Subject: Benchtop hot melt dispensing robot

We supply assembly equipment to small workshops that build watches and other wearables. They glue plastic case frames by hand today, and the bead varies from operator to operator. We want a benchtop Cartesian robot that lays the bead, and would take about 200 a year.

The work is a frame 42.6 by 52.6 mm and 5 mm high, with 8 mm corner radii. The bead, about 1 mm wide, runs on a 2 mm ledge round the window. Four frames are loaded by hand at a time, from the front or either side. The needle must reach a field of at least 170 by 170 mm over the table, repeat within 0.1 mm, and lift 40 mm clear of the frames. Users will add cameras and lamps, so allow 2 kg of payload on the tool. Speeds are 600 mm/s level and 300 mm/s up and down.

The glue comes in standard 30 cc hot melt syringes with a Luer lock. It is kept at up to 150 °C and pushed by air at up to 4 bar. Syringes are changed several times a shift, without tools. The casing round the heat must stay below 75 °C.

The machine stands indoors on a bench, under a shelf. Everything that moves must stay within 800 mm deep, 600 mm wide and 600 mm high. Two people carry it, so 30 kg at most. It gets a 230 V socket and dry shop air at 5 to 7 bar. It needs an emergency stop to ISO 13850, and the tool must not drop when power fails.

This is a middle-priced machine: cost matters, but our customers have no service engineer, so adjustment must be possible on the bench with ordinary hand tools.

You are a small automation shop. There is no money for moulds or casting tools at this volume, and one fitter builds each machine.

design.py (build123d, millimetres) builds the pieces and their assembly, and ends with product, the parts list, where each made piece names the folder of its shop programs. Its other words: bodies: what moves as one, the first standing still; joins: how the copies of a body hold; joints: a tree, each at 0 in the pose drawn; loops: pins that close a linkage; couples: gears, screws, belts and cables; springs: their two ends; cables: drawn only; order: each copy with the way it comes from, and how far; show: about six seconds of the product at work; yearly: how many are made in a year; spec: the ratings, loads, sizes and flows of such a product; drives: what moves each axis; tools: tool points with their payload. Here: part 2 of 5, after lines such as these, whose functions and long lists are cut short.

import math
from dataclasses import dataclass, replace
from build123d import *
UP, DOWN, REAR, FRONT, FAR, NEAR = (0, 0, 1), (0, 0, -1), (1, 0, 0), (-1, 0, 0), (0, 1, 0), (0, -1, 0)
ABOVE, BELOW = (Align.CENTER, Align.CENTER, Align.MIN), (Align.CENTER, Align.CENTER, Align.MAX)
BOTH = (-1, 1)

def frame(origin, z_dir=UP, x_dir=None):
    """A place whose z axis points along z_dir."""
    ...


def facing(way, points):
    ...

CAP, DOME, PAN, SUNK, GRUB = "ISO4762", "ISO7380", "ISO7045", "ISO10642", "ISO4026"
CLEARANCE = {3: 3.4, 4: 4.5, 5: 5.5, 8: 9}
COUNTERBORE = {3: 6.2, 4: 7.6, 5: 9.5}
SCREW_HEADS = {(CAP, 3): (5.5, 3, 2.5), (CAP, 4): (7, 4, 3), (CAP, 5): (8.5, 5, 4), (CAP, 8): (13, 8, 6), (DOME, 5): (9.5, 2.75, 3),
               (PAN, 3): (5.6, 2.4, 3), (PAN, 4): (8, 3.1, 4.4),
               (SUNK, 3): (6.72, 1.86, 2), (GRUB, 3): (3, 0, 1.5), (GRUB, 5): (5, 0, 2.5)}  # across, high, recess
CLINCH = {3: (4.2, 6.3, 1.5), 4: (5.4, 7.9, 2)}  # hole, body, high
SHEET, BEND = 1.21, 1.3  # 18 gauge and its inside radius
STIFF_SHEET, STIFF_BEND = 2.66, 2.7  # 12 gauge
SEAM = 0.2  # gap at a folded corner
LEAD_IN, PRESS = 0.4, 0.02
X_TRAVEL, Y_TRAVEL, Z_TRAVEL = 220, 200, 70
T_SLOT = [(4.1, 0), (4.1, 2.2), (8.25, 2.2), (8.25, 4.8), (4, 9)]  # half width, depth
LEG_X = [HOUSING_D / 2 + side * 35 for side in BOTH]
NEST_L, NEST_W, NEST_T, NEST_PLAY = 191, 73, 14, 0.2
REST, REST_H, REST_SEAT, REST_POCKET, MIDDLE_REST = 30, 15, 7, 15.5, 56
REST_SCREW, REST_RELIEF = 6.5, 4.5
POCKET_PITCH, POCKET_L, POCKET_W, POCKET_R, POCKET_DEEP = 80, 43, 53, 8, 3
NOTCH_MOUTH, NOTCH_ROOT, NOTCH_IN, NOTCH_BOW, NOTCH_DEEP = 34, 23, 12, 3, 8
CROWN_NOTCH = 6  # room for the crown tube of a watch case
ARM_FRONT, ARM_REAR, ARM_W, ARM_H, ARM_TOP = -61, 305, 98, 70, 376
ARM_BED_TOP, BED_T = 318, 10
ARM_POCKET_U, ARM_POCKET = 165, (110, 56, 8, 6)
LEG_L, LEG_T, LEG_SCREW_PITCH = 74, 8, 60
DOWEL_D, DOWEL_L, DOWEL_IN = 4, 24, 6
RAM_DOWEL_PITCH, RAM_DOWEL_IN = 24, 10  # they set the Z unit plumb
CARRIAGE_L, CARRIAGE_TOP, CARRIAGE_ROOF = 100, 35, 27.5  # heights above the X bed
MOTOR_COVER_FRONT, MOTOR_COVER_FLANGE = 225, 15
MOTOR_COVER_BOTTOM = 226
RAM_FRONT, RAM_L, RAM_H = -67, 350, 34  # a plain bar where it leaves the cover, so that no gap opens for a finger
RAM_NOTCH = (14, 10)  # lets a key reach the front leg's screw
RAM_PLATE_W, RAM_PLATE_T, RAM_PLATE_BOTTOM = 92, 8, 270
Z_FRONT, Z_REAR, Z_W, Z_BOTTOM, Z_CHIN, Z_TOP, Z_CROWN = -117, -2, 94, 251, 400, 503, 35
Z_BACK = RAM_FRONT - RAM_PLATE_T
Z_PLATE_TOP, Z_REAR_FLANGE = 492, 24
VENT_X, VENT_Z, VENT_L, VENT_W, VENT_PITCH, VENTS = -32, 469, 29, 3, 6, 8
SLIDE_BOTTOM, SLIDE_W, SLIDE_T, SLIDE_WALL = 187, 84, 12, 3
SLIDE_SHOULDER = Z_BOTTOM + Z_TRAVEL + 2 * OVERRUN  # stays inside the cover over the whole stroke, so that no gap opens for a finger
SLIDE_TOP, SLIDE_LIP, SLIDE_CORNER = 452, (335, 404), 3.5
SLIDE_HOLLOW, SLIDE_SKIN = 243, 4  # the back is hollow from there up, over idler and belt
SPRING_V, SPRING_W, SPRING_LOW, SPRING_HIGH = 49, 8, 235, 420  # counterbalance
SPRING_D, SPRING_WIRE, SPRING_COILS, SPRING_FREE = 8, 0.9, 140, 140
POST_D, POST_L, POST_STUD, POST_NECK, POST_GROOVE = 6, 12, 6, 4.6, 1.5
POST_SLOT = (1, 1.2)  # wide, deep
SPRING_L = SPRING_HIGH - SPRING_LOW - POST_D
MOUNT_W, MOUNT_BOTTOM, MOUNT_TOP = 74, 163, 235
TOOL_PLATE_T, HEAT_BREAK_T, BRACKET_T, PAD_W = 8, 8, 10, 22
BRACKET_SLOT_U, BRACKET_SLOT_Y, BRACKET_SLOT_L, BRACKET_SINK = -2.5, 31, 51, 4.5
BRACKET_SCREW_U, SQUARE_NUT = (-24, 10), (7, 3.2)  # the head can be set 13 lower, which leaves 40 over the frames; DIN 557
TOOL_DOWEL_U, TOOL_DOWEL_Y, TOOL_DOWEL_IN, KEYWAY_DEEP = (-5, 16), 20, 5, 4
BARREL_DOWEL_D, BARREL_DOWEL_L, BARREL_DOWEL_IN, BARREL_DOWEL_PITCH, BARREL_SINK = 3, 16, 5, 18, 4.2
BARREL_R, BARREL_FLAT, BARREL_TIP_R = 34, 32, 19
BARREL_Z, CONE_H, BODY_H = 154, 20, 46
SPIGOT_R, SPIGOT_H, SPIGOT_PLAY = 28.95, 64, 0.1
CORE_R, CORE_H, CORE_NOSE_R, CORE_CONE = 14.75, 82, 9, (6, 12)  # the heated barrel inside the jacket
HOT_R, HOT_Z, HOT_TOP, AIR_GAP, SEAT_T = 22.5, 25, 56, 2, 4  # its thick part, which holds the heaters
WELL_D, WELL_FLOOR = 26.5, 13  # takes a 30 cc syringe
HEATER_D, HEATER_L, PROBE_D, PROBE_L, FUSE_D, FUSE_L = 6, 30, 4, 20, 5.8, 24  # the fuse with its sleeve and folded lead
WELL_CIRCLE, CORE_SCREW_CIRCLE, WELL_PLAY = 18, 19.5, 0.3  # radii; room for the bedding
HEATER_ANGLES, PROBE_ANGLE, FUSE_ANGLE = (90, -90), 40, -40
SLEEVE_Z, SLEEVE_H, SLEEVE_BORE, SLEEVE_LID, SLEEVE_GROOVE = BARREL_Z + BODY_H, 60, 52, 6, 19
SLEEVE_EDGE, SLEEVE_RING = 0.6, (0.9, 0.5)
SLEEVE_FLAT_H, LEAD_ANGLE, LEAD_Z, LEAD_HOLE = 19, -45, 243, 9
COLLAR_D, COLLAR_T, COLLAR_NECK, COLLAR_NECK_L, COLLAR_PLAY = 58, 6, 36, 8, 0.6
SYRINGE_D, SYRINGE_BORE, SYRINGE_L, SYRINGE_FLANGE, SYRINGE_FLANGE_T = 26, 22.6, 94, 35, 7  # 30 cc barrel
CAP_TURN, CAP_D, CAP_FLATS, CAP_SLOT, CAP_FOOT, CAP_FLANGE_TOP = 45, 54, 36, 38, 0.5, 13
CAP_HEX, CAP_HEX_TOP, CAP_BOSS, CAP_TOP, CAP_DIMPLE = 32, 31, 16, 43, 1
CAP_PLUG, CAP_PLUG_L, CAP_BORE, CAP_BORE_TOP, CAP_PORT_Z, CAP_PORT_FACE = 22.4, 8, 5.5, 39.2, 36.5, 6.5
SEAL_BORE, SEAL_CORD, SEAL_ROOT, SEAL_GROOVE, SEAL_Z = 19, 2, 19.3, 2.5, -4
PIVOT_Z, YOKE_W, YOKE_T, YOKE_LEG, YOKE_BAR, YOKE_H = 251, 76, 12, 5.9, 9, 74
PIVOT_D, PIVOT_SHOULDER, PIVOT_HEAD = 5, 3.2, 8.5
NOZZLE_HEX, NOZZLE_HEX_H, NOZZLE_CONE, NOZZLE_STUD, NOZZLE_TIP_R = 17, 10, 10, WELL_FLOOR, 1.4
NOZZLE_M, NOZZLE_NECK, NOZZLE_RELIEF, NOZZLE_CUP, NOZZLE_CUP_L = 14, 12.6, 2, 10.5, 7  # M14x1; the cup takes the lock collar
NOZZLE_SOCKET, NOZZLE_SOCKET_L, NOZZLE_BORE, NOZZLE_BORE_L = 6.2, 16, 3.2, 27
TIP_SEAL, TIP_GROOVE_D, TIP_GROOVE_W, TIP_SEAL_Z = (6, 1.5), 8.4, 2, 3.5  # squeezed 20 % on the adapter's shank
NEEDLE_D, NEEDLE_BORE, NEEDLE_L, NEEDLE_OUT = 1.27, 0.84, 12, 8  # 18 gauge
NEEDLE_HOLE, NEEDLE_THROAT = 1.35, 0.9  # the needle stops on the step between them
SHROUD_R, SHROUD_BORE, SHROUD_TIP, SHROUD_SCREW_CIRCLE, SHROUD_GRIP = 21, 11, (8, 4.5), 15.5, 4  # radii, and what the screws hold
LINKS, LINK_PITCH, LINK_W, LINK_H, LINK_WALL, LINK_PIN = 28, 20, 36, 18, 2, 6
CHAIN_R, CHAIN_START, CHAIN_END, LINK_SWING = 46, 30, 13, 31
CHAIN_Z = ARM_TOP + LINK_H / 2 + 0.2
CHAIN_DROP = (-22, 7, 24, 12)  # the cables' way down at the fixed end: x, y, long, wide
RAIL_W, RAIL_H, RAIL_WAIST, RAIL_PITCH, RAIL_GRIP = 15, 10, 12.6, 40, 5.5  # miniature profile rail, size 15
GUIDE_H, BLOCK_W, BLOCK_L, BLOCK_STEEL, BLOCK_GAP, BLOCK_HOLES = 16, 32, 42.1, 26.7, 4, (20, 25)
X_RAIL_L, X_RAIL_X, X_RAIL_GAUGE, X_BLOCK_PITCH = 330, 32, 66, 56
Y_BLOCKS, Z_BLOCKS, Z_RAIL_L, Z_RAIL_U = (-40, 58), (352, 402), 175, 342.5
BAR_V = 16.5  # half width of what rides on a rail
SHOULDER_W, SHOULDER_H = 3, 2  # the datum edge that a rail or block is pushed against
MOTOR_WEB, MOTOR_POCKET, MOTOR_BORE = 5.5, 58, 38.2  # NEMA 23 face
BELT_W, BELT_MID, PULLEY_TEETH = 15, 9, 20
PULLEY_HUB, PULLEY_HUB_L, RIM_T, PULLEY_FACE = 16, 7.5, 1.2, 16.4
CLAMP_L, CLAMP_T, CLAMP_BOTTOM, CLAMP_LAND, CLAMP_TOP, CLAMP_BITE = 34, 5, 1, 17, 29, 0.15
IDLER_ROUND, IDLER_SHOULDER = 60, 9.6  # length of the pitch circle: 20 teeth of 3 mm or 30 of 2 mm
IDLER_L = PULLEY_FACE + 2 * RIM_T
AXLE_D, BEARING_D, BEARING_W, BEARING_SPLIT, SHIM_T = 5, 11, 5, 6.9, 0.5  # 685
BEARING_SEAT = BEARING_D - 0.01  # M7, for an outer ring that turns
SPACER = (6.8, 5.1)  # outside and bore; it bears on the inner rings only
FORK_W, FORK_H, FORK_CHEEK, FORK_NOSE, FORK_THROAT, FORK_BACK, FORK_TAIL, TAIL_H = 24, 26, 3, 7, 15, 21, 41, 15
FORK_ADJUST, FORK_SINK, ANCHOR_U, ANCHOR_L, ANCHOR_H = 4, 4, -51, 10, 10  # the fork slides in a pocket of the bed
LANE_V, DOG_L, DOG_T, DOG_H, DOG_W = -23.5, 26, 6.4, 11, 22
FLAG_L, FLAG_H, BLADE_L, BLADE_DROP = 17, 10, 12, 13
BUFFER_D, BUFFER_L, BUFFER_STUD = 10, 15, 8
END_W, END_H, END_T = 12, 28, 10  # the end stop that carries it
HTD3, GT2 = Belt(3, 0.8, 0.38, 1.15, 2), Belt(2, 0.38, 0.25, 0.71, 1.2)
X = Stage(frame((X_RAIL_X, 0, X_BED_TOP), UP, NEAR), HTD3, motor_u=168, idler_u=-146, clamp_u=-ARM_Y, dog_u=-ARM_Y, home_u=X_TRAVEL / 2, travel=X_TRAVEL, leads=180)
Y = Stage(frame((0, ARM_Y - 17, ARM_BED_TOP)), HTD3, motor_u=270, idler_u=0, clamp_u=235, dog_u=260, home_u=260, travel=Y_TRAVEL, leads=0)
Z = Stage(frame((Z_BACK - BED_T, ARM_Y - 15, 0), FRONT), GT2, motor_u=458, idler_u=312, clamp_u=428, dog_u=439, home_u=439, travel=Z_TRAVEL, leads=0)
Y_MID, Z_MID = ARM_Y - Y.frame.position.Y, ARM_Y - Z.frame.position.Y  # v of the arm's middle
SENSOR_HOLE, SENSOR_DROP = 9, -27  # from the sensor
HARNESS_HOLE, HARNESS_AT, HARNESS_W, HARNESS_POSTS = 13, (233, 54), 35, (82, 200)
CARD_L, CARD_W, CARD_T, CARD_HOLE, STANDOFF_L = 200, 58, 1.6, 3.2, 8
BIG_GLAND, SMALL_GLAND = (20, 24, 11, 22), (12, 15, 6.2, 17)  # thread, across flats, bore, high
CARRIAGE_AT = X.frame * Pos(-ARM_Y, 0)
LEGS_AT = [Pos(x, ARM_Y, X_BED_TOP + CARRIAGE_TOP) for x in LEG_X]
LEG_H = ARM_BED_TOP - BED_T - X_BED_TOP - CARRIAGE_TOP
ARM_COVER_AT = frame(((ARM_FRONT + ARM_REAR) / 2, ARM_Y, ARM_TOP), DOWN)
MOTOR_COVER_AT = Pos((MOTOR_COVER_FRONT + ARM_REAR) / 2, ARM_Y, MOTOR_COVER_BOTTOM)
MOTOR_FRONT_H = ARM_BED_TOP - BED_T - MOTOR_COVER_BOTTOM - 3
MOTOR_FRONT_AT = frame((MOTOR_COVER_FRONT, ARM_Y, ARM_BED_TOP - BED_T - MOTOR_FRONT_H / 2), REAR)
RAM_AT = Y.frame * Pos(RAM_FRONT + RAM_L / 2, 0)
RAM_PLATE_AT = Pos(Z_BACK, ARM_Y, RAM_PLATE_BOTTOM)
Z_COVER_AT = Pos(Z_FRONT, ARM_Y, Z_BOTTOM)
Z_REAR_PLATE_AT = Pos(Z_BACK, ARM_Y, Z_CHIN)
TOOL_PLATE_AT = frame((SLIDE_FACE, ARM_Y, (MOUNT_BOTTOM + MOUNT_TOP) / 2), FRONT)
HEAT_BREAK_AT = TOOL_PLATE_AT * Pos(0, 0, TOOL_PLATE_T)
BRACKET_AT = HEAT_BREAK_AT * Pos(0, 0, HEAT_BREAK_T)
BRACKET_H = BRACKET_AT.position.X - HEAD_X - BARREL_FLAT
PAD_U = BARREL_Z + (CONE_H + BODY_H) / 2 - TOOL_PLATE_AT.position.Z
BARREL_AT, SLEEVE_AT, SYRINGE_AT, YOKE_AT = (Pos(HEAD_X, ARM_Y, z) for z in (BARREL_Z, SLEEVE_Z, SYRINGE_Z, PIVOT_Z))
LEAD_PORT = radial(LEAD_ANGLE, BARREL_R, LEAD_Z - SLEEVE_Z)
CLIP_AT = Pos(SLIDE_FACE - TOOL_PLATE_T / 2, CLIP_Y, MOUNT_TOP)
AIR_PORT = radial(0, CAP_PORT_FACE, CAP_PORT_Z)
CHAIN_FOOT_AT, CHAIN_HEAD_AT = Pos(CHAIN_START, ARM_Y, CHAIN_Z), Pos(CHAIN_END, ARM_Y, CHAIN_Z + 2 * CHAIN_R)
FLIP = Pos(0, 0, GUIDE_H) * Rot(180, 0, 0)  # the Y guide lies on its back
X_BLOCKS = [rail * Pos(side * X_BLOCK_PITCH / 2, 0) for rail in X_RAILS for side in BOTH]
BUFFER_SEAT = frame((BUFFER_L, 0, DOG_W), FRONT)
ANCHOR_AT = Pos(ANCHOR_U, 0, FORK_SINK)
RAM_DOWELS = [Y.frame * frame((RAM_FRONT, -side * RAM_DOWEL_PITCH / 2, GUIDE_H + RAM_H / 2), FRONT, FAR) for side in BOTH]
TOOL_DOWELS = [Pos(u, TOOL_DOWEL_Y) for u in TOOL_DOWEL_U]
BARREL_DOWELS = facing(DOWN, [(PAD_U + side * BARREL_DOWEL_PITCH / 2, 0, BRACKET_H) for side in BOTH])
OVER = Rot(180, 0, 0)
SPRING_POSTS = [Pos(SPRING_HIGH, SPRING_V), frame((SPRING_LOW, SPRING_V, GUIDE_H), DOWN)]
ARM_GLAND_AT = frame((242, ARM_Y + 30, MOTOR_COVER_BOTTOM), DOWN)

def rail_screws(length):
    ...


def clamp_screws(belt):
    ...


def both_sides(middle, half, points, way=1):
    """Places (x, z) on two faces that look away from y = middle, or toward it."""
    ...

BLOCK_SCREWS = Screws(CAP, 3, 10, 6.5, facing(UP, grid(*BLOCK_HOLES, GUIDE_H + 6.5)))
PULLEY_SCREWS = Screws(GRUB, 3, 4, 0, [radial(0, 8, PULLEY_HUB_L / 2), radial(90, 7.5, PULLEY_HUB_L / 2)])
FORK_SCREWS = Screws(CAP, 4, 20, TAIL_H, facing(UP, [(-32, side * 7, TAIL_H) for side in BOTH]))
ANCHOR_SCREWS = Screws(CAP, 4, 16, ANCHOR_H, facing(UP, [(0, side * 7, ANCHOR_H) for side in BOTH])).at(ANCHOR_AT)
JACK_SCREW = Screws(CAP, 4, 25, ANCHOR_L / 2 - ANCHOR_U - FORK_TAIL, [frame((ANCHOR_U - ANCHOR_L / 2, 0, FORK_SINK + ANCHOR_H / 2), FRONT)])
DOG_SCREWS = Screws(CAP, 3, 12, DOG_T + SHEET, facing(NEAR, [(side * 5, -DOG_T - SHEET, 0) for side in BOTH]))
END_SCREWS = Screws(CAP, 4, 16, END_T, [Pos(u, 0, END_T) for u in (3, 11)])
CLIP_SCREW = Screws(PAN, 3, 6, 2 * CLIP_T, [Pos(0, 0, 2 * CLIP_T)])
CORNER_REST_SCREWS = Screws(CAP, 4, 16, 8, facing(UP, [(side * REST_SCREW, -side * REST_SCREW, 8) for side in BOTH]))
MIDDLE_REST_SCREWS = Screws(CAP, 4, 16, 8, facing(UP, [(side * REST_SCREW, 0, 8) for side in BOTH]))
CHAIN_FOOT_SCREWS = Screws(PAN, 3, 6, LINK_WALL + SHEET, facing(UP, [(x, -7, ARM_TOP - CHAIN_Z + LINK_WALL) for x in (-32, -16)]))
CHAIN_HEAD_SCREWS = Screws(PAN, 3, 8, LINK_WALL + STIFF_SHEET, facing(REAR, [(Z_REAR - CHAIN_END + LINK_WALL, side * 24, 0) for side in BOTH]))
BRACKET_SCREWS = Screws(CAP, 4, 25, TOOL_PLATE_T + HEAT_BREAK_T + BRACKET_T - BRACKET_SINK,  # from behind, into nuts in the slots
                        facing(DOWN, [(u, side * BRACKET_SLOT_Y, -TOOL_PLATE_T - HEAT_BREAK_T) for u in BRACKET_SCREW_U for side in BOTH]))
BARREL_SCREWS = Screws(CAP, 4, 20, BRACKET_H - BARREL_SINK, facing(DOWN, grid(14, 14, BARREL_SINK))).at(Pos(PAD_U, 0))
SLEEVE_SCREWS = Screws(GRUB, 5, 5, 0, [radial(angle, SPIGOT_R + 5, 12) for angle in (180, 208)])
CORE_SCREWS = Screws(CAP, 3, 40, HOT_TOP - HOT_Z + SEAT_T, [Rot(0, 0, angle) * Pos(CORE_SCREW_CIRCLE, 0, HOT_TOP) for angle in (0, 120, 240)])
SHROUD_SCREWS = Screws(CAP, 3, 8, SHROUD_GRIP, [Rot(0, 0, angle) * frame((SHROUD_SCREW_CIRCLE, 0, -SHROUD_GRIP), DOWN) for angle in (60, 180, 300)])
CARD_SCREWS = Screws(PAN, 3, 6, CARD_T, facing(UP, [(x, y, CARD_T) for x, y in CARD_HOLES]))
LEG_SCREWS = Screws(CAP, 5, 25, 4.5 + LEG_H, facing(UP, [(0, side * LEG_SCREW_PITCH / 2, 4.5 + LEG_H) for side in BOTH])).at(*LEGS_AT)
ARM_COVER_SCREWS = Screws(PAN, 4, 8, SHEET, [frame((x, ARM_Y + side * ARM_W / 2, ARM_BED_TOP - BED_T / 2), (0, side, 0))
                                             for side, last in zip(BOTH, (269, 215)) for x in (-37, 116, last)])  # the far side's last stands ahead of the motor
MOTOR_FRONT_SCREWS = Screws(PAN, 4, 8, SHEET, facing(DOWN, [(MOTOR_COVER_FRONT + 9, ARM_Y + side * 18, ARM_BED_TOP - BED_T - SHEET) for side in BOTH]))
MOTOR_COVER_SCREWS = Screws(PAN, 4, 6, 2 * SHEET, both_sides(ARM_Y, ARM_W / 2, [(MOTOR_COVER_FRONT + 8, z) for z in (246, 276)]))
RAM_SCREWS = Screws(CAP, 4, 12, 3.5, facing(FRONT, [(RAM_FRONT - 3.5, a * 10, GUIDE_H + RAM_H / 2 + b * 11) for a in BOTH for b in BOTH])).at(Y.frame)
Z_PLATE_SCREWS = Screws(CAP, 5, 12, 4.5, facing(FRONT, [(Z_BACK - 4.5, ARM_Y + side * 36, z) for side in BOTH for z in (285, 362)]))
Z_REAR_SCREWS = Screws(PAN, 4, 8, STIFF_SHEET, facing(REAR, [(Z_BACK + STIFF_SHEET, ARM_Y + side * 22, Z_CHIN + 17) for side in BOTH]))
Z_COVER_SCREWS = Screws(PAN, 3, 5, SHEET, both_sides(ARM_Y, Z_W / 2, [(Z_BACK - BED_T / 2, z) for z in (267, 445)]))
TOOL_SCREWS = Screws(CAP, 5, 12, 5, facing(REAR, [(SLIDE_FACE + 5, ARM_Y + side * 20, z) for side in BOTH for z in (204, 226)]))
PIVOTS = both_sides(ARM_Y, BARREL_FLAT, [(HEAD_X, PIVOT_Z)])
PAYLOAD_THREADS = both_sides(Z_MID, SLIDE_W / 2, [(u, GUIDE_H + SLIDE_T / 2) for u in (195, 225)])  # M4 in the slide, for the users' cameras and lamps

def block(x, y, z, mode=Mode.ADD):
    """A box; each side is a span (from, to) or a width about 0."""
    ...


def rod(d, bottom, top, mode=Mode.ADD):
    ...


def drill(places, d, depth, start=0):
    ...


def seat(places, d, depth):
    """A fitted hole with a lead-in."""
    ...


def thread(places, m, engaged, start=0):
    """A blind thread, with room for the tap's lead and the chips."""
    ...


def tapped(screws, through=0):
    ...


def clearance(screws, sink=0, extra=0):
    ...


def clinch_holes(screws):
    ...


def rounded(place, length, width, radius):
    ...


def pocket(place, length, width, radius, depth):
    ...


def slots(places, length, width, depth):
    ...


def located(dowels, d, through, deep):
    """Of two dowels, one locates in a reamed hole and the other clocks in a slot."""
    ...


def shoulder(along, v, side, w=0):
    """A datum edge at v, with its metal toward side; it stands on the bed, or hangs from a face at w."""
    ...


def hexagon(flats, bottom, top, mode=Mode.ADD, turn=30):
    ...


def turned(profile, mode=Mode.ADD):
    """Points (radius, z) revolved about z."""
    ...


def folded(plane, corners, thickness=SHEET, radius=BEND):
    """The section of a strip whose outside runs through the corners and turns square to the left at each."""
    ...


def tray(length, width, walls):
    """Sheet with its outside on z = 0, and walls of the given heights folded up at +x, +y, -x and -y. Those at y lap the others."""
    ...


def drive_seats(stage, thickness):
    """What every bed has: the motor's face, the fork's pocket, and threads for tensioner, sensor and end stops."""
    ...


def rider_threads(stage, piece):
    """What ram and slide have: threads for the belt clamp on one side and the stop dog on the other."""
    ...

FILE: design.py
# ================================================================ fixtures
def rest_pocket(corner_y, side):
    """The seat for one corner of a nest plate, with a relief for the corner itself."""
    corner_x = REST / 2 - REST_POCKET
    block((corner_x, REST / 2), (corner_y, corner_y + side * REST_POCKET), (REST_SEAT, REST_H), Mode.SUBTRACT)
    drill([Pos(corner_x + 0.8, corner_y + side * 0.8, REST_H)], REST_RELIEF, REST_H - REST_SEAT)


def make_corner_rest():
    with BuildPart() as rest:
        block(REST, REST, (0, REST_H))
        rest_pocket(REST / 2 - REST_POCKET, 1)
        clearance(CORNER_REST_SCREWS, REST_H)
    return rest.part


def make_middle_rest():
    with BuildPart() as rest:
        block(REST, MIDDLE_REST, (0, REST_H))
        for side in BOTH:
            rest_pocket(side * (MIDDLE_REST / 2 - REST_POCKET), side)
        clearance(MIDDLE_REST_SCREWS, REST_H)
    return rest.part


def make_nest_plate():
    edge, root = NEST_W / 2, NEST_W / 2 - NOTCH_IN
    with BuildSketch() as notch:  # for a finger
        with BuildLine():
            Polyline((NOTCH_ROOT / 2, root), (NOTCH_MOUTH / 2, edge), (-NOTCH_MOUTH / 2, edge), (-NOTCH_ROOT / 2, root))
            ThreePointArc((-NOTCH_ROOT / 2, root), (0, root - NOTCH_BOW), (NOTCH_ROOT / 2, root))
        make_face()
        fillet(notch.vertices().group_by(Axis.Y)[0], 5)
    with BuildPart() as nest:
        block(NEST_L - NEST_PLAY, NEST_W - NEST_PLAY, (0, NEST_T))
        with BuildSketch(Plane.XY.offset(NEST_T)):
            with GridLocations(POCKET_PITCH, 1, 2, 1):
                RectangleRounded(POCKET_L, POCKET_W, POCKET_R)
                with Locations((POCKET_L / 2, 0)):
                    SlotOverall(2 * CROWN_NOTCH + 1, CROWN_NOTCH)
        extrude(amount=-POCKET_DEEP, mode=Mode.SUBTRACT)
        with BuildSketch(Plane.XY.offset(NEST_T)):
            with GridLocations(POCKET_PITCH, 1, 2, 1), PolarLocations(0, 2):
                add(notch.sketch)
        extrude(amount=-NOTCH_DEEP, mode=Mode.SUBTRACT)
    return nest.part


# ================================================================ pieces that the three axes share
def make_bearing_spacer():
    return make_ring(*SPACER, IDLER_L - 2 * BEARING_W)


def make_idler_fork():
    roof = FORK_H - FORK_CHEEK
    inside = [(-FORK_THROAT, FORK_CHEEK), (-FORK_THROAT, roof), (-FORK_BACK, TAIL_H)]
    with BuildPart() as fork:
        with BuildSketch(Plane.XZ) as side:
            Polygon((-FORK_TAIL, 0), (FORK_NOSE, 0), (FORK_NOSE, FORK_CHEEK), *inside[:2], (FORK_NOSE, roof), (FORK_NOSE, FORK_H),
                    (-FORK_BACK, FORK_H), inside[2], (-FORK_TAIL, TAIL_H), align=None)
            fillet([side.vertices().sort_by_distance(corner)[0] for corner in inside], 3.5)
        extrude(amount=FORK_W / 2, both=True)
        seat([Pos(0, 0, FORK_H)], AXLE_D - PRESS, FORK_H)
        slots(FORK_SCREWS.places, CLEARANCE[4] + FORK_ADJUST, CLEARANCE[4], TAIL_H)
        tapped(replace(JACK_SCREW, length=JACK_SCREW.length + FORK_ADJUST / 2))
    return fork.part


def make_jack_anchor():
    with BuildPart() as anchor:
        block(ANCHOR_L, FORK_W, (0, ANCHOR_H))
        clearance(ANCHOR_SCREWS.within(ANCHOR_AT))
        clearance(JACK_SCREW.within(ANCHOR_AT))
    return anchor.part


def make_clamp_backing():
    with BuildPart() as backing:
        block(CLAMP_L, (0, CLAMP_T), (CLAMP_BOTTOM, CLAMP_TOP))
        clearance(clamp_screws(HTD3))
    return backing.part


def belt_clamp(belt):
    """Its land seats on the backing plate, and its ribs hold each end of the belt by five teeth or more. It ends between two teeth."""
    jaw, count = CLAMP_T + belt.web - CLAMP_BITE, int((CLAMP_L / belt.pitch - 1) / 2)
    length = (2 * count + 1) * belt.pitch + 0.8
    with BuildPart() as clamp:
        block(length, (jaw, jaw + CLAMP_T), (CLAMP_BOTTOM, CLAMP_TOP))
        block(length, (CLAMP_T, jaw), (CLAMP_LAND + 1, CLAMP_TOP))
        slots(facing(NEAR, [(k * belt.pitch, jaw, 0.6) for k in range(-count, count + 1)]), 2 * CLAMP_LAND, belt.root, belt.tooth + 0.1)
        clearance(clamp_screws(belt))
    return clamp.part


def make_belt_clamp_3m():
    return belt_clamp(HTD3)


def make_belt_clamp_gt2():
    return belt_clamp(GT2)


def make_stop_dog():
    with BuildPart() as dog:
        block(DOG_L, (-END_W, 0), DOG_H)
        block(FLAG_L + 0.6, (-END_W, -DOG_T), DOG_H, Mode.SUBTRACT)  # takes the flag
        clearance(DOG_SCREWS)
    return dog.part


def make_end_stop():
    with BuildPart() as stop:
        block((-1, BUFFER_L + END_T), END_W, (0, END_T))
        block((BUFFER_L, BUFFER_L + END_T), END_W, (0, END_H))
        clearance(END_SCREWS)
        drill([BUFFER_SEAT], 4, END_T)
    return stop.part


def make_home_flag():
    with BuildPart() as flag:
        with BuildSketch(Plane.XZ.offset(DOG_T)) as outline:
            Rectangle(FLAG_L, FLAG_H)
            Rectangle(BLADE_L, BLADE_DROP, align=(Align.CENTER, Align.MAX))
            fillet(outline.vertices(), 1)
        extrude(amount=SHEET)
        clearance(DOG_SCREWS)
    return flag.part


# ================================================================ X carriage and arm
def make_x_carriage():
    far_side, datum = X_RAIL_GAUGE + BAR_V, X_RAIL_GAUGE - BLOCK_W / 2
    tunnel = (BAR_V, datum - SHOULDER_W)
    with BuildPart() as carriage:
        block(CARRIAGE_L, (-BAR_V, far_side), (GUIDE_H, CARRIAGE_TOP))
        shoulder(CARRIAGE_L, datum, -1, GUIDE_H)  # for the rear blocks; the front pair is tightened on its rail
        block(CARRIAGE_L, tunnel, (GUIDE_H, CARRIAGE_ROOF), Mode.SUBTRACT)  # passes over pulley and fork
        pocket(Pos(0, sum(tunnel) / 2, CARRIAGE_TOP), CLAMP_L + 16, tunnel[1] - tunnel[0], 7, CARRIAGE_TOP)
        clearance(BLOCK_SCREWS.at(*X_BLOCKS), CARRIAGE_TOP)
        tapped(DOG_SCREWS.at(X.frame * X.dog).within(CARRIAGE_AT))
        clamp = clamp_screws(X.belt).at(Pos(0, BAR_V))
        tapped(clamp, 2 * BAR_V)
        drill(clamp.places, CLEARANCE[3], 2 * BAR_V, clamp.length + 2)  # the tap comes from behind
        drill(clamp.places, COUNTERBORE[3], far_side, -far_side)  # the driver's way to the clamp
        tapped(LEG_SCREWS.within(CARRIAGE_AT))
        seat([CARRIAGE_AT.inverse() * leg for leg in LEGS_AT], DOWEL_D - PRESS, CARRIAGE_TOP)
    return carriage.part


def make_carriage_leg():
    with BuildPart() as leg:
        block(LEG_T, LEG_L, (0, LEG_H))
        clearance(LEG_SCREWS.within(LEGS_AT[0]))
        drill([Pos(0, 0, LEG_H)], DOWEL_D + 0.3, LEG_H)
    return leg.part


def make_arm_bed():
    half = ARM_W / 2 - SHEET
    with BuildPart() as bed:
        block((ARM_FRONT, ARM_REAR - 2), (Y_MID - half, Y_MID + half), (-BED_T, 0))
        drive_seats(Y, BED_T)
        pocket(Pos(ARM_POCKET_U, Y_MID), *ARM_POCKET)
        clearance(BLOCK_SCREWS.at(*[Pos(u, 0) * FLIP for u in Y_BLOCKS]), BED_T)
        clearance(LEG_SCREWS.within(Y.frame), BED_T)
        for u in Y_BLOCKS:
            shoulder((u - BLOCK_HOLES[0] / 2, u + BLOCK_HOLES[0] / 2), -BLOCK_W / 2, -1)
        located(facing(DOWN, [(x, Y_MID, -BED_T) for x in LEG_X]), DOWEL_D, BED_T, DOWEL_L - DOWEL_IN - LEG_H + 1)
        tapped(ARM_COVER_SCREWS.within(Y.frame))
        tapped(MOTOR_FRONT_SCREWS.within(Y.frame), BED_T)
        drill([Pos(*HARNESS_AT)], HARNESS_HOLE, BED_T)
        drill([Pos(u, HARNESS_AT[1]) for u in HARNESS_POSTS], 4, BED_T)
        drill([Y.sensor * Pos(SENSOR_DROP, 0)], SENSOR_HOLE, BED_T)
    return bed.part


def make_arm_cover():
    x, y, length, width = CHAIN_DROP
    with BuildPart() as cover:
        tray(ARM_REAR - ARM_FRONT, ARM_W, (ARM_H, ARM_H, ARM_TOP - ARM_BED_TOP - 0.5, ARM_H))
        with Locations(ARM_COVER_AT.inverse() * Y.frame * Pos(ARM_FRONT, 0)):  # the front wall guards the belt, and passes ram and jack screw
            block((0, SHEET), 2 * BAR_V + 4, (0, GUIDE_H + RAM_H + 1), Mode.SUBTRACT)
            block((0, SHEET), (Y.fork.position.Y - 5, Y.fork.position.Y + 5), (0, ANCHOR_H), Mode.SUBTRACT)
        clearance(ARM_COVER_SCREWS.within(ARM_COVER_AT), extra=0.5)
        clinch_holes(CHAIN_FOOT_SCREWS.at(CHAIN_FOOT_AT).within(ARM_COVER_AT))
        pocket(ARM_COVER_AT.inverse() * CHAIN_FOOT_AT * Pos(x, y), length + 2, width + 2, 4, LINK_H)
    return cover.part


def make_motor_cover():
    wall = ARM_TOP - ARM_H - SEAM - MOTOR_COVER_BOTTOM
    with BuildPart() as cover:
        tray(ARM_REAR - MOTOR_COVER_FRONT, ARM_W, (wall, wall, 0, wall))
        clearance(MOTOR_COVER_SCREWS.within(MOTOR_COVER_AT), extra=0.5)
        drill([MOTOR_COVER_AT.inverse() * ARM_GLAND_AT], BIG_GLAND[0] + 0.2, SHEET)
    return cover.part


def make_motor_cover_front():
    top = MOTOR_FRONT_H / 2
    with BuildPart() as front:
        tray(MOTOR_FRONT_H, ARM_W - 2 * SHEET, (MOTOR_COVER_FLANGE, MOTOR_COVER_FLANGE, 0, MOTOR_COVER_FLANGE))
        for side in BOTH:  # the harness passes beside the top flange
            block((top - BEND - SHEET, top), (side * 27, side * ARM_W), (0, MOTOR_COVER_FLANGE), Mode.SUBTRACT)
        clearance(MOTOR_FRONT_SCREWS.within(MOTOR_FRONT_AT))
        clinch_holes(MOTOR_COVER_SCREWS.within(MOTOR_FRONT_AT))
    return front.part


def make_ram():
    with BuildPart() as ram:
        block(RAM_L, 2 * BAR_V, (GUIDE_H, GUIDE_H + RAM_H))
        slots([frame((LEG_X[0] + Y_TRAVEL - RAM_AT.position.X, -BAR_V, GUIDE_H + RAM_H), UP, FAR)], *RAM_NOTCH, RAM_H)
        tapped(rail_screws(RAM_L).at(FLIP))
        shoulder(RAM_L, RAIL_W / 2, 1, GUIDE_H)
        tapped(RAM_SCREWS.within(RAM_AT))
        seat([RAM_AT.inverse() * dowel for dowel in RAM_DOWELS], DOWEL_D - PRESS, RAM_DOWEL_IN + 1)
        rider_threads(Y, RAM_AT)
    return ram.part


def make_ram_plate():
    with BuildPart() as plate:
        block((0, RAM_PLATE_T), RAM_PLATE_W, (0, ARM_TOP - RAM_PLATE_BOTTOM))
        clearance(RAM_SCREWS.within(RAM_PLATE_AT), RAM_PLATE_T)
        located([RAM_PLATE_AT.inverse() * dowel * OVER for dowel in RAM_DOWELS], DOWEL_D, RAM_PLATE_T, RAM_PLATE_T)
        tapped(Z_PLATE_SCREWS.within(RAM_PLATE_AT), RAM_PLATE_T)
    return plate.part


# ================================================================ Z unit
def make_z_plate(edge_threads=True):
    half = Z_W / 2 - SHEET
    with BuildPart() as plate:
        block((Z_BOTTOM, Z_PLATE_TOP), (Z_MID - half, Z_MID + half), (-BED_T, 0))
        drive_seats(Z, BED_T)
        tapped(rail_screws(Z_RAIL_L).at(Pos(Z_RAIL_U, 0)))
        clearance(Z_PLATE_SCREWS.within(Z.frame), BED_T)
        tapped(Z_REAR_SCREWS.within(Z.frame), BED_T)
        if edge_threads:
            tapped(Z_COVER_SCREWS.within(Z.frame))
        drill(SPRING_POSTS[:1], 4, BED_T)
        shoulder((Z_RAIL_U - Z_RAIL_L / 2, Z_BLOCKS[1] + 8), -RAIL_W / 2, -1)
        located([Z.frame.inverse() * dowel * Pos(0, 0, RAM_PLATE_T) * OVER for dowel in RAM_DOWELS], DOWEL_D, BED_T, DOWEL_L - RAM_DOWEL_IN - RAM_PLATE_T + 1)
        drill([Z.sensor * Pos(SENSOR_DROP, 0)], SENSOR_HOLE, BED_T)
    return plate.part

def make_z_slide():
    face, half, lip = GUIDE_H + SLIDE_T, SLIDE_W / 2, BAR_V + 2
    inside = Z_MID + half - SLIDE_WALL
    with BuildPart() as slide:
        with BuildSketch(Plane.XY.offset(GUIDE_H)) as outline:
            corners = [(SLIDE_SHOULDER, -BAR_V), (SLIDE_LIP[1] + 3, BAR_V), (SLIDE_SHOULDER, lip)]
            Polygon((SLIDE_BOTTOM, Z_MID - half), (SLIDE_SHOULDER, Z_MID - half), corners[0], (SLIDE_TOP, -BAR_V), (SLIDE_TOP, BAR_V), corners[1],
                    (SLIDE_LIP[1], lip), corners[2], (SLIDE_SHOULDER, Z_MID + half), (SLIDE_BOTTOM, Z_MID + half), align=None)
            fillet([outline.vertices().sort_by_distance(corner)[0] for corner in corners], SLIDE_CORNER)
        extrude(amount=SLIDE_T)
        pocket(frame((SLIDE_SHOULDER, (lip + inside) / 2, GUIDE_H), DOWN), 2 * (SLIDE_SHOULDER - SLIDE_HOLLOW), inside - lip, 7, SLIDE_T - SLIDE_SKIN)
        block(SLIDE_LIP, (BLOCK_W / 2, lip), (GUIDE_H - SHOULDER_H, GUIDE_H))  # datum edge for the blocks
        for side in BOTH:  # skirts
            block((SLIDE_BOTTOM, SLIDE_SHOULDER), (Z_MID + side * half, Z_MID + side * (half - SLIDE_WALL)), (1, GUIDE_H))
        clearance(BLOCK_SCREWS.at(*[Pos(u, 0) for u in Z_BLOCKS]), SLIDE_T)
        clearance(TOOL_SCREWS.within(Z.frame), SLIDE_T)
        drill(BRACKET_SCREWS.at(BRACKET_AT).within(Z.frame).places, COUNTERBORE[5], SLIDE_T, -SLIDE_T)  # the key's way to the bracket's upper screws
        located([Z.frame.inverse() * TOOL_PLATE_AT * dowel for dowel in TOOL_DOWELS], DOWEL_D, SLIDE_T, TOOL_DOWEL_IN + 1)
        thread(SPRING_POSTS[1:], 4, POST_STUD)
        thread(PAYLOAD_THREADS, 4, 8)
        rider_threads(Z, Z.frame)
    return slide.part


def make_spring_post():
    with BuildPart() as post:
        rod(POST_D, 0, POST_L)
        rod(4, -POST_STUD, 0)
        ends = post.edges().filter_by(GeomType.CIRCLE).sort_by(Axis.Z)
        chamfer([ends[0], ends[-1]], 0.5)
        for d, z in ((POST_NECK, SPRING_W - POST_GROOVE / 2), (3, -POST_GROOVE)):  # the hook's groove, the thread's relief
            rod(POST_D, z, z + POST_GROOVE, Mode.SUBTRACT)
            rod(d, z, z + POST_GROOVE)
        block(POST_D, POST_SLOT[0], (POST_L - POST_SLOT[1], POST_L), Mode.SUBTRACT)  # for a screwdriver
    return post.part


def make_balance_spring():
    return make_ring(SPRING_D, SPRING_D - 2 * SPRING_WIRE, SPRING_L)


def make_z_cover_wrap():
    height, depth = Z_TOP - Z_BOTTOM, Z_REAR - Z_FRONT
    with BuildPart() as wrap:
        extrude(folded(Plane.XZ, [(depth, height), (0, height), (0, 0)], radius=Z_CROWN - SHEET), Z_W / 2 - SHEET, both=True)
    return wrap.part


def make_z_cover_side():
    height, depth, back, chin = Z_TOP - Z_BOTTOM, Z_REAR - Z_FRONT, Z_BACK - Z_FRONT - SEAM, Z_CHIN - Z_BOTTOM
    with BuildPart() as side:
        with BuildSketch(Plane.XZ) as outline:
            Polygon((0, 0), (back, 0), (back, chin), (depth, chin), (depth, height), (0, height), align=None)
            fillet(outline.vertices().sort_by_distance((0, height))[0], Z_CROWN)
            fillet(outline.vertices().sort_by_distance((back, chin))[0], 1)
            with Locations((VENT_X - Z_FRONT, VENT_Z - Z_BOTTOM)), GridLocations(1, VENT_PITCH, 1, VENTS):
                RectangleRounded(VENT_L, VENT_W, 0.8, mode=Mode.SUBTRACT)
        extrude(amount=-SHEET)
        clearance(Z_COVER_SCREWS.within(Z_COVER_AT * Pos(0, -Z_W / 2)), extra=0.4)
    return side.part


def make_z_rear_plate():
    depth = Z_REAR - Z_BACK
    with BuildPart() as plate:
        section = folded(Plane.XZ, [(0, Z_REAR_FLANGE), (0, 0), (depth, 0), (depth, Z_TOP - Z_CHIN - 2)], STIFF_SHEET, STIFF_BEND)
        extrude(section, Z_W / 2 - 2, both=True)
        block((0, STIFF_SHEET + STIFF_BEND), (-Z_W / 2, LANE_V - Z_MID + SENSOR_HOLE / 2 + 1), (0, Z_REAR_FLANGE), Mode.SUBTRACT)  # the sensor's lead passes
        screws = Z_REAR_SCREWS.within(Z_REAR_PLATE_AT)
        clearance(screws)
        drill([Pos(0, 0, 1.5) * place for place in screws.places], 9, depth, -depth)  # the driver's way
        clinch_holes(CHAIN_HEAD_SCREWS.at(CHAIN_HEAD_AT).within(Z_REAR_PLATE_AT))
        pocket(frame((depth, 0, CHAIN_HEAD_AT.position.Z - Z_CHIN), REAR), LINK_H - 2, LINK_W - 6, 2, STIFF_SHEET)
    return plate.part


# ================================================================ head
def mount_plate(thickness):
    block(MOUNT_TOP - MOUNT_BOTTOM, MOUNT_W, (0, thickness))


def make_tool_plate():
    with BuildPart() as plate:
        mount_plate(TOOL_PLATE_T)
        seat([Pos(0, 0, TOOL_PLATE_T) * dowel for dowel in TOOL_DOWELS], DOWEL_D - PRESS, TOOL_PLATE_T)
        tapped(TOOL_SCREWS.within(TOOL_PLATE_AT), TOOL_PLATE_T)
        clearance(BRACKET_SCREWS.at(BRACKET_AT).within(TOOL_PLATE_AT))
        tapped(CLIP_SCREW.at(CLIP_AT).within(TOOL_PLATE_AT))
    return plate.part


def make_heat_break():
    with BuildPart() as plate:
        mount_plate(HEAT_BREAK_T)
        drill(TOOL_DOWELS, DOWEL_D + 0.2, HEAT_BREAK_T, -HEAT_BREAK_T)
        clearance(BRACKET_SCREWS.at(BRACKET_AT).within(HEAT_BREAK_AT))
    return plate.part


def make_head_bracket():
    lines = [Pos(BRACKET_SLOT_U, side * BRACKET_SLOT_Y, BRACKET_T) for side in BOTH]
    with BuildPart() as bracket:
        mount_plate(BRACKET_T)
        slots(lines, BRACKET_SLOT_L + CLEARANCE[4], CLEARANCE[4], BRACKET_T)  # set the needle's height
        slots(lines, BRACKET_SLOT_L + COUNTERBORE[4], COUNTERBORE[4], BRACKET_SINK)
        slots([TOOL_DOWELS[1] * OVER], 2 * (TOOL_DOWEL_U[1] - TOOL_DOWEL_U[0]) + DOWEL_D + 1, DOWEL_D + 0.06, KEYWAY_DEEP)  # keeps it plumb on the dowels
        located([dowel * Pos(0, 0, BRACKET_H - BRACKET_T) * OVER for dowel in BARREL_DOWELS], BARREL_DOWEL_D, BRACKET_T, BARREL_DOWEL_IN + 1)
        clearance(BARREL_SCREWS, BARREL_SINK)
    return bracket.part


def make_barrel_pad():  # keeps the barrel's heat out of the bracket
    with BuildPart() as pad:
        extrude(rounded(Pos(PAD_U, 0, BRACKET_T), BODY_H - CONE_H - 1, PAD_W, 2), BRACKET_H - BRACKET_T)
        drill(BARREL_DOWELS, BARREL_DOWEL_D + 0.2, BRACKET_H, -BRACKET_H)
        clearance(BARREL_SCREWS)
    return pad.part


def well(angle):
    """The mouth of a bore for a heater, probe or fuse."""
    return Rot(0, 0, angle) * Pos(WELL_CIRCLE, 0, HOT_TOP)


BARREL_FOOT = [(BARREL_TIP_R, 0), (BARREL_R, CONE_H)]
BARREL_CROWN = [(BARREL_R, BODY_H - 0.5), (BARREL_R - 0.5, BODY_H), (SPIGOT_R, BODY_H), (SPIGOT_R, SPIGOT_H - 0.8), (SPIGOT_R - 0.8, SPIGOT_H)]
JACKET_ROOM = [(HOT_R + AIR_GAP + LEAD_IN, SPIGOT_H), (HOT_R + AIR_GAP, SPIGOT_H - LEAD_IN), (HOT_R + AIR_GAP, HOT_Z - SEAT_T), (CORE_R + AIR_GAP, HOT_Z - SEAT_T),
               (CORE_R + AIR_GAP, CORE_CONE[1] - 1), (CORE_NOSE_R + 1, CORE_CONE[0] - 1)]
CORE_FOOT = [(CORE_NOSE_R, 0), (CORE_NOSE_R, CORE_CONE[0]), (CORE_R, CORE_CONE[1]), (CORE_R, HOT_Z), (HOT_R, HOT_Z)]
CORE_CROWN = [(HOT_R, HOT_TOP), (CORE_R, HOT_TOP), (CORE_R, CORE_H)]


def make_barrel_jacket():
    """Air and a laminate seat part it from the heated barrel (0.23 W/K): it stays near 65 C with the glue at 150 C, and sheds 20 W."""
    with BuildPart() as jacket:
        turned([*BARREL_FOOT, *BARREL_CROWN, *JACKET_ROOM, (CORE_NOSE_R + 1, 0)])
        block((BARREL_FLAT, BARREL_R), 2 * BARREL_R, (0, BODY_H), Mode.SUBTRACT)
        tapped(BARREL_SCREWS.at(BRACKET_AT).within(BARREL_AT), BARREL_FLAT - HOT_R)
        seat([BARREL_AT.inverse() * BRACKET_AT * dowel for dowel in BARREL_DOWELS], BARREL_DOWEL_D - PRESS, BARREL_FLAT - HOT_R)
        tapped(CORE_SCREWS)
        tapped(SHROUD_SCREWS)
    return jacket.part


def make_barrel_seat():  # centres the heated barrel in its jacket
    with BuildPart() as ring:
        rod(2 * (HOT_R + AIR_GAP) - 0.2, HOT_Z - SEAT_T, HOT_Z)
        rod(2 * CORE_R + 0.2, 0, HOT_Z, Mode.SUBTRACT)
        clearance(CORE_SCREWS)
    return ring.part


def make_heater_barrel():
    with BuildPart() as barrel:
        turned([(0, 0), *CORE_FOOT, *CORE_CROWN, (0, CORE_H)])
        rod(WELL_D, WELL_FLOOR, CORE_H, Mode.SUBTRACT)
        rod(NOZZLE_M, 0, WELL_FLOOR, Mode.SUBTRACT)
        drill([well(angle) for angle in HEATER_ANGLES], HEATER_D + 0.02, HOT_TOP - HOT_Z)  # through, so that a heater can be driven out
        drill([well(PROBE_ANGLE)], PROBE_D + WELL_PLAY, PROBE_L)
        drill([well(FUSE_ANGLE)], FUSE_D + WELL_PLAY, FUSE_L)
        clearance(CORE_SCREWS)
    return barrel.part


def make_barrel_sleeve():
    wall = BARREL_R - SLEEVE_BORE / 2
    with BuildPart() as sleeve:
        rod(2 * BARREL_R, 0, SLEEVE_H)
        rod(SLEEVE_BORE, 0, SLEEVE_H - SLEEVE_LID, Mode.SUBTRACT)
        rod(2 * SPIGOT_R + SPIGOT_PLAY, 0, SPIGOT_H - BODY_H + 0.5, Mode.SUBTRACT)
        rims = sleeve.edges().filter_by(GeomType.CIRCLE).group_by(Axis.Z)
        chamfer(rims[0] + rims[-1], SLEEVE_EDGE)
        rod(COLLAR_NECK, 0, SLEEVE_H, Mode.SUBTRACT)
        root, top = BARREL_R - SLEEVE_RING[1], SLEEVE_GROOVE + SLEEVE_RING[0]
        turned([(root, SLEEVE_GROOVE), (BARREL_R, SLEEVE_GROOVE), (BARREL_R, top), (root, top)], Mode.SUBTRACT)
        for side in BOTH:
            block(2 * BARREL_R, (side * BARREL_FLAT, side * BARREL_R), (SLEEVE_H - SLEEVE_FLAT_H, SLEEVE_H), Mode.SUBTRACT)
        drill([SLEEVE_AT.inverse() * pivot for pivot in PIVOTS], 4, wall)
        drill(SLEEVE_SCREWS.places, 5, wall + 2, -1)
        drill([LEAD_PORT], LEAD_HOLE, wall + 1)
    return sleeve.part


def make_insulating_collar():
    with BuildPart() as collar:
        rod(COLLAR_D, -COLLAR_T, 0)
        rod(COLLAR_NECK - COLLAR_PLAY, -COLLAR_T - COLLAR_NECK_L, 0)  # room to swell when hot
        ends = collar.edges().filter_by(GeomType.CIRCLE).sort_by(Axis.Z)
        chamfer([ends[0], ends[-1]], 1)
        seat([Pos()], WELL_D, COLLAR_T + COLLAR_NECK_L)
    return collar.part


def make_air_cap():
    with BuildPart() as cap:
        rod(CAP_D, CAP_FOOT, CAP_FLANGE_TOP)
        block(CAP_FLATS, CAP_D, (0, CAP_FLANGE_TOP), Mode.INTERSECT)
        block(CAP_D, CAP_SLOT, (0, SYRINGE_FLANGE_T), Mode.SUBTRACT)  # straddles the syringe's flange
        rod(CAP_PLUG, -CAP_PLUG_L, SYRINGE_FLANGE_T)
        hexagon(CAP_HEX, CAP_FLANGE_TOP, CAP_HEX_TOP)
        rod(CAP_BOSS, CAP_HEX_TOP, CAP_TOP)
        ends = cap.edges().filter_by(GeomType.CIRCLE).sort_by(Axis.Z)
        chamfer([ends[0], ends[-1]], 1)
        rod(CAP_D, SEAL_Z - SEAL_GROOVE / 2, SEAL_Z + SEAL_GROOVE / 2, Mode.SUBTRACT)
        rod(SEAL_ROOT, SEAL_Z - SEAL_GROOVE / 2, SEAL_Z + SEAL_GROOVE / 2)
        block((CAP_PORT_FACE, CAP_BOSS), CAP_BOSS, (CAP_HEX_TOP, CAP_TOP), Mode.SUBTRACT)
        turned([(0, -CAP_PLUG_L), (CAP_BORE / 2, -CAP_PLUG_L), (CAP_BORE / 2, CAP_BORE_TOP), (0, CAP_BORE_TOP + 1)], Mode.SUBTRACT)
        drill([AIR_PORT], 5, CAP_PORT_FACE)
        drill([Pos(0, 0, CAP_TOP)], CLEARANCE[5], CAP_DIMPLE)  # takes the clamp screw's tip
    return cap.part


def make_yoke():
    with BuildPart() as yoke:
        with BuildSketch(Plane.YZ) as outline:
            with Locations((0, -YOKE_T / 2)):
                Rectangle(YOKE_W, YOKE_H + YOKE_T / 2, align=(Align.CENTER, Align.MIN))
                Rectangle(YOKE_W - 2 * YOKE_LEG, YOKE_H - YOKE_BAR + YOKE_T / 2, align=(Align.CENTER, Align.MIN), mode=Mode.SUBTRACT)
            fillet(outline.vertices().group_by(Axis.Y)[1], 2.5)
        extrude(amount=YOKE_T / 2, both=True)
        cheeks = both_sides(0, YOKE_W / 2, [(0, 0)])
        drill(cheeks, PIVOT_D + 0.1, YOKE_LEG)
        drill(cheeks, PIVOT_HEAD + 0.5, YOKE_W / 2 - BARREL_FLAT - PIVOT_SHOULDER + 0.1)
        drill([Pos(0, 0, YOKE_H)], 5, YOKE_BAR)
    return yoke.part


def make_nozzle():
    tip, stud, neck = -NOZZLE_HEX_H - NOZZLE_CONE, NOZZLE_M / 2, NOZZLE_NECK / 2
    with BuildPart() as nozzle:
        turned([(0, tip), (NOZZLE_TIP_R, tip), (NOZZLE_HEX / 2 - 0.5, -NOZZLE_HEX_H), (neck, -NOZZLE_HEX_H), (neck, NOZZLE_RELIEF),
                (stud, NOZZLE_RELIEF), (stud, NOZZLE_STUD - stud + neck), (neck, NOZZLE_STUD), (0, NOZZLE_STUD)])
        hexagon(NOZZLE_HEX, -NOZZLE_HEX_H, 0, turn=0)
        mouth = [Pos(0, 0, NOZZLE_STUD)]
        drill(mouth, NOZZLE_CUP, NOZZLE_CUP_L)
        seat([Pos(0, 0, NOZZLE_STUD - NOZZLE_CUP_L)], NOZZLE_SOCKET, NOZZLE_SOCKET_L - NOZZLE_CUP_L)  # the adapter's shank floats in it by 1 each way
        rod(TIP_GROOVE_D, TIP_SEAL_Z - TIP_GROOVE_W / 2, TIP_SEAL_Z + TIP_GROOVE_W / 2, Mode.SUBTRACT)
        drill(mouth, NOZZLE_BORE, NOZZLE_BORE_L)
        rod(NEEDLE_THROAT, tip, 0, Mode.SUBTRACT)
        rod(NEEDLE_HOLE, tip, tip + NEEDLE_L - NEEDLE_OUT, Mode.SUBTRACT)
    return nozzle.part


def make_nozzle_shroud():  # keeps fingers off the hot nozzle
    tip = -NOZZLE_HEX_H - NOZZLE_CONE
    with BuildPart() as shroud:
        turned([(SHROUD_BORE, 0), (SHROUD_R, 0), (SHROUD_R, -8), (SHROUD_TIP[0], tip), (SHROUD_TIP[1], tip), (SHROUD_BORE, -NOZZLE_HEX_H - 1)])
        clearance(SHROUD_SCREWS, -tip)
    return shroud.part


def make_motion_card():
    with BuildPart() as card:
        block(CARD_L, CARD_W, (0, CARD_T))
        drill(CARD_SCREWS.places, CARD_HOLE, CARD_T)
    return card.part


# ================================================================ bought: fasteners
def make_screw(standard, m, length):
    across, high, recess = SCREW_HEADS[standard, m]
    r, rim, point = m / 2, across / 2, 0.12 * m
    head = {CAP: [(r, 0), (rim, 0), (rim, 0.9 * high), (0.9 * rim, high), (0, high)],
            DOME: [(r, 0), (rim, 0), (rim, 0.15 * high), (0.8 * rim, 0.62 * high), (0.42 * rim, high), (0, high)],
            PAN: [(r, 0), (rim, 0), (rim, 0.45 * high), (0.85 * rim, 0.8 * high), (0.58 * rim, high), (0, high)],
            SUNK: [(r, -high), (rim, 0), (0, 0)],
            GRUB: [(r, 0), (0, 0)]}[standard]
    top = head[-1][1]
    with BuildPart() as screw:
        turned([(0, -length), (r - point, -length), (r, point - length), *head])
        if standard == PAN:
            block(recess, 0.2 * m, (0.4 * high, top), Mode.SUBTRACT)
            block(0.2 * m, recess, (0.4 * high, top), Mode.SUBTRACT)
        else:
            hexagon(recess, top - 0.7 * recess, top, Mode.SUBTRACT)
    return screw.part


def make_ring(outside, bore, height):
    with BuildPart() as ring:
        rod(outside, 0, height)
        rod(bore, 0, height, Mode.SUBTRACT)
    return ring.part


def make_nut(m, flats, height):
    with BuildPart() as nut:
        hexagon(flats, 0, height)
        rod(m, 0, height, Mode.SUBTRACT)
    return nut.part


def make_square_nut():
    side, high = SQUARE_NUT
    with BuildPart() as nut:
        block(side, side, (0, high))
        rod(4, 0, high, Mode.SUBTRACT)
    return nut.part


def make_clinch_nut(m):
    hole, body, high = CLINCH[m]
    with BuildPart() as nut:
        rod(body, 0, high)
        rod(hole, -0.9, 0)
        rod(m, -0.9, high, Mode.SUBTRACT)
    return nut.part


def make_slot_nut():
    """For slot 8 of the 30 series; z = 0 is the profile's face. A sprung ball on the slot's floor keeps it where it is put."""
    half = [(3.9, -0.6), (3.9, -2.2), (7, -2.2), (7, -4.5), (5, -6.5)]
    with BuildPart() as nut:
        with BuildSketch(Plane.YZ):
            Polygon(*[(-y, z) for y, z in half], *half[::-1], align=None)
        extrude(amount=8, both=True)
        with Locations((5.3, 0, 2 - T_SLOT[-1][1])):
            Sphere(2)
        rod(5, -7, 0, Mode.SUBTRACT)
    return nut.part


def make_pin(d, length):
    with BuildPart() as pin:
        rod(d, 0, length)
        chamfer(pin.edges().filter_by(GeomType.CIRCLE), d / 10)
    return pin.part


def make_pivot_screw():
    top = PIVOT_SHOULDER + 3
    with BuildPart() as screw:
        rod(4, -5.5, 0)
        rod(PIVOT_D - 0.02, 0, PIVOT_SHOULDER)
        rod(PIVOT_HEAD, PIVOT_SHOULDER, top)
        chamfer(screw.edges().sort_by(Axis.Z)[-1], 0.4)
        hexagon(2.5, top - 2, top, Mode.SUBTRACT)
    return screw.part


# ================================================================ bought: guides, belts and chain
def rail_section(play=0):
    w, n = RAIL_W / 2 + play, RAIL_WAIST / 2 + play
    half = [(w, 0), (w, 4.5), (n, 5.8), (n, 6.8), (w, 8), (w, RAIL_H - 0.5 + play), (w - 0.5, RAIL_H + play)]
    with BuildSketch(Plane.YZ) as section:
        Polygon(*half, *[(-y, z) for y, z in half[::-1]], align=None)
    return section.sketch


def make_rail(length):
    with BuildPart() as rail:
        extrude(rail_section(), length / 2, both=True)
        with BuildSketch() as plan:  # lead-in for the blocks
            Rectangle(length, RAIL_W + 2)
            chamfer(plan.vertices(), 1.8)
        extrude(amount=RAIL_H, mode=Mode.INTERSECT)
        drill(rail_screws(length).places, 3.5, RAIL_GRIP)
        drill(rail_screws(length).places, 6, RAIL_H, -RAIL_H)
    return rail.part


def make_rail_block():
    with BuildPart() as carriage:
        block(BLOCK_STEEL, BLOCK_W, (BLOCK_GAP, GUIDE_H))
        block(BLOCK_L, BLOCK_W - 1, (BLOCK_GAP, GUIDE_H - 0.6))  # end caps and wipers
        extrude(rail_section(0.05), BLOCK_L, both=True, mode=Mode.SUBTRACT)
        tapped(BLOCK_SCREWS, 4)
    return carriage.part


def toothed_wheel(belt, radius, bottom):
    """Teeth on a pitch circle of that radius, between two rims."""
    tips = radius - belt.land
    with BuildSketch(Plane.XY.offset(bottom + RIM_T)) as teeth:
        Circle(tips)
        with PolarLocations(tips, round(2 * math.pi * radius / belt.pitch)):
            SlotOverall(2 * belt.tooth + 0.2, belt.root, mode=Mode.SUBTRACT)
    extrude(teeth.sketch, PULLEY_FACE)
    for z in (bottom, bottom + RIM_T + PULLEY_FACE):
        rod(math.ceil(2 * tips + 4), z, z + RIM_T)


def make_pulley(belt):
    with BuildPart() as pulley:
        toothed_wheel(belt, belt.pulley_r, PULLEY_HUB_L)
        rod(PULLEY_HUB, 0, PULLEY_HUB_L)
        rod(STEPPER_NEMA_D, 0, PULLEY_HUB_L + IDLER_L, Mode.SUBTRACT)
        drill(PULLEY_SCREWS.places, 3, 6, -1)
    return pulley.part


def make_idler(belt):
    with BuildPart() as idler:
        toothed_wheel(belt, belt.idler_r, 0)
        rod(IDLER_SHOULDER, 0, IDLER_L, Mode.SUBTRACT)
        seat([frame((0, 0, 0), DOWN), Pos(0, 0, IDLER_L)], BEARING_SEAT, BEARING_W)
    return idler.part


def make_belt(stage):
    """In the axis' frame. The clamped run lies along u, and the belt's ends meet at the clamp's middle."""
    belt, pulley, idler = stage.belt, stage.motor.position + Vector(0, 0, MOTOR_WEB), stage.fork.position + Vector(0, 0, FORK_SINK)
    span = stage.motor_u - stage.idler_u
    wrap = math.pi + 2 * math.atan2(pulley.Y - idler.Y, span)
    arcs = belt.pulley_r * wrap, belt.idler_r * (2 * math.pi - wrap)
    length = 2 * span + sum(arcs)

    def rim(centre, radius, angle):
        return centre + Vector(math.sin(angle), -math.cos(angle)) * radius

    def point(along, out):
        along %= length
        if along < span:
            return rim(idler, belt.idler_r + out, 0) + Vector(along, 0)
        if along < span + arcs[0]:
            return rim(pulley, belt.pulley_r + out, (along - span) / belt.pulley_r)
        if along < 2 * span + arcs[0]:
            return rim(pulley, belt.pulley_r + out, wrap) + Vector(math.cos(wrap), math.sin(wrap)) * (along - span - arcs[0])
        return rim(idler, belt.idler_r + out, (along - length) / belt.idler_r)

    teeth = round(length / belt.pitch)
    tooth = [(-0.48, 0), (-0.22, 1), (0.22, 1), (0.48, 0)]
    back = [point(along, belt.back) for along in (0, span, span + arcs[0] / 2, span + arcs[0], length - arcs[1], length - arcs[1] / 2)]
    inside = [point(stage.clamp_u - stage.idler_u + k * length / teeth + a * belt.root, -belt.land - b * belt.tooth) for k in range(teeth) for a, b in tooth]
    with BuildPart() as loop:
        with BuildSketch(Plane.XY.offset(BELT_MID - BELT_W / 2)):
            with BuildLine():
                Line(back[0], back[1])
                ThreePointArc(*back[1:4])
                Line(back[3], back[4])
                ThreePointArc(*back[4:], back[0])
            make_face()
            add(Face(Wire.make_polygon(inside)), mode=Mode.SUBTRACT)
        extrude(amount=BELT_W)
    return loop.part


def make_buffer():
    with BuildPart() as buffer:
        rod(BUFFER_D, 0, BUFFER_L)
        fillet(buffer.edges().sort_by(Axis.Z)[-1], 1)
        rod(4, -BUFFER_STUD, 0)
    return buffer.part


def chain_cheeks(outline, inner, pivot):
    """A pair of side plates: the inner ones carry pins, the outer ones their holes."""
    start = LINK_W / 2 - LINK_WALL * (2 if inner else 0.95)
    for side in BOTH:
        extrude(Pos(0, side * start) * outline, 0.95 * LINK_WALL, dir=(0, side, 0))
        with Locations(frame((pivot, side * LINK_W / 2, 0), (0, side, 0))):
            Cylinder(LINK_PIN / 2 + (0 if inner else 0.1), LINK_WALL + 0.2, align=BELOW, mode=Mode.ADD if inner else Mode.SUBTRACT)


def cheek_outline(pivot, heel, clear_of):
    """Round about its own pivot, and hollow at its heel where the next link's cheek turns."""
    with BuildSketch(Plane.XZ) as outline:
        with Locations((pivot, 0)):
            Circle(LINK_H / 2)
        with Locations(((pivot + heel) / 2, 0)):
            Rectangle(abs(heel - pivot), LINK_H)
        with Locations((clear_of, 0)):
            Circle(LINK_H / 2 + 0.3, mode=Mode.SUBTRACT)
    return outline.sketch


def make_chain_link():
    inside = LINK_W - 4 * LINK_WALL
    with BuildPart() as link:
        block((LINK_PITCH / 2 - 0.6, LINK_PITCH / 2 + 0.6), LINK_W, LINK_H)
        block((6.5, LINK_PITCH - 6.5), inside, LINK_H)
        block((3, LINK_PITCH - 3), inside - 0.6, LINK_H)
        block((0, LINK_PITCH), inside, LINK_H - 2 * LINK_WALL, Mode.SUBTRACT)
        chain_cheeks(cheek_outline(0, LINK_PITCH - 6, LINK_PITCH), False, 0)
        chain_cheeks(cheek_outline(LINK_PITCH, 6, 0), True, LINK_PITCH)
    return link.part


def make_chain_foot():
    floor = ARM_TOP - CHAIN_Z
    with BuildSketch(Plane.XZ) as cheek:
        Circle(LINK_H / 2)
        Polygon((-24, floor), (0, floor), (0, LINK_H / 2), (-8, LINK_H / 2), (-24, floor + LINK_WALL), align=None)
    with BuildPart() as foot:
        block((-38, -10), LINK_W, (floor, floor + LINK_WALL))
        pocket(Pos(*CHAIN_DROP[:2]), *CHAIN_DROP[2:], 3, LINK_H)
        chain_cheeks(cheek.sketch, True, 0)
        clearance(CHAIN_FOOT_SCREWS)
    return foot.part


def make_chain_head():
    wall = Z_REAR - CHAIN_END
    with BuildPart() as head:
        block((wall, wall + LINK_WALL), LINK_W + 22, LINK_H + 4)
        block((wall, 0), LINK_W - 4 * LINK_WALL, LINK_H - 2 * LINK_WALL, Mode.SUBTRACT)
        chain_cheeks(cheek_outline(0, wall, wall - LINK_H), False, 0)
        clearance(CHAIN_HEAD_SCREWS)
    return head.part
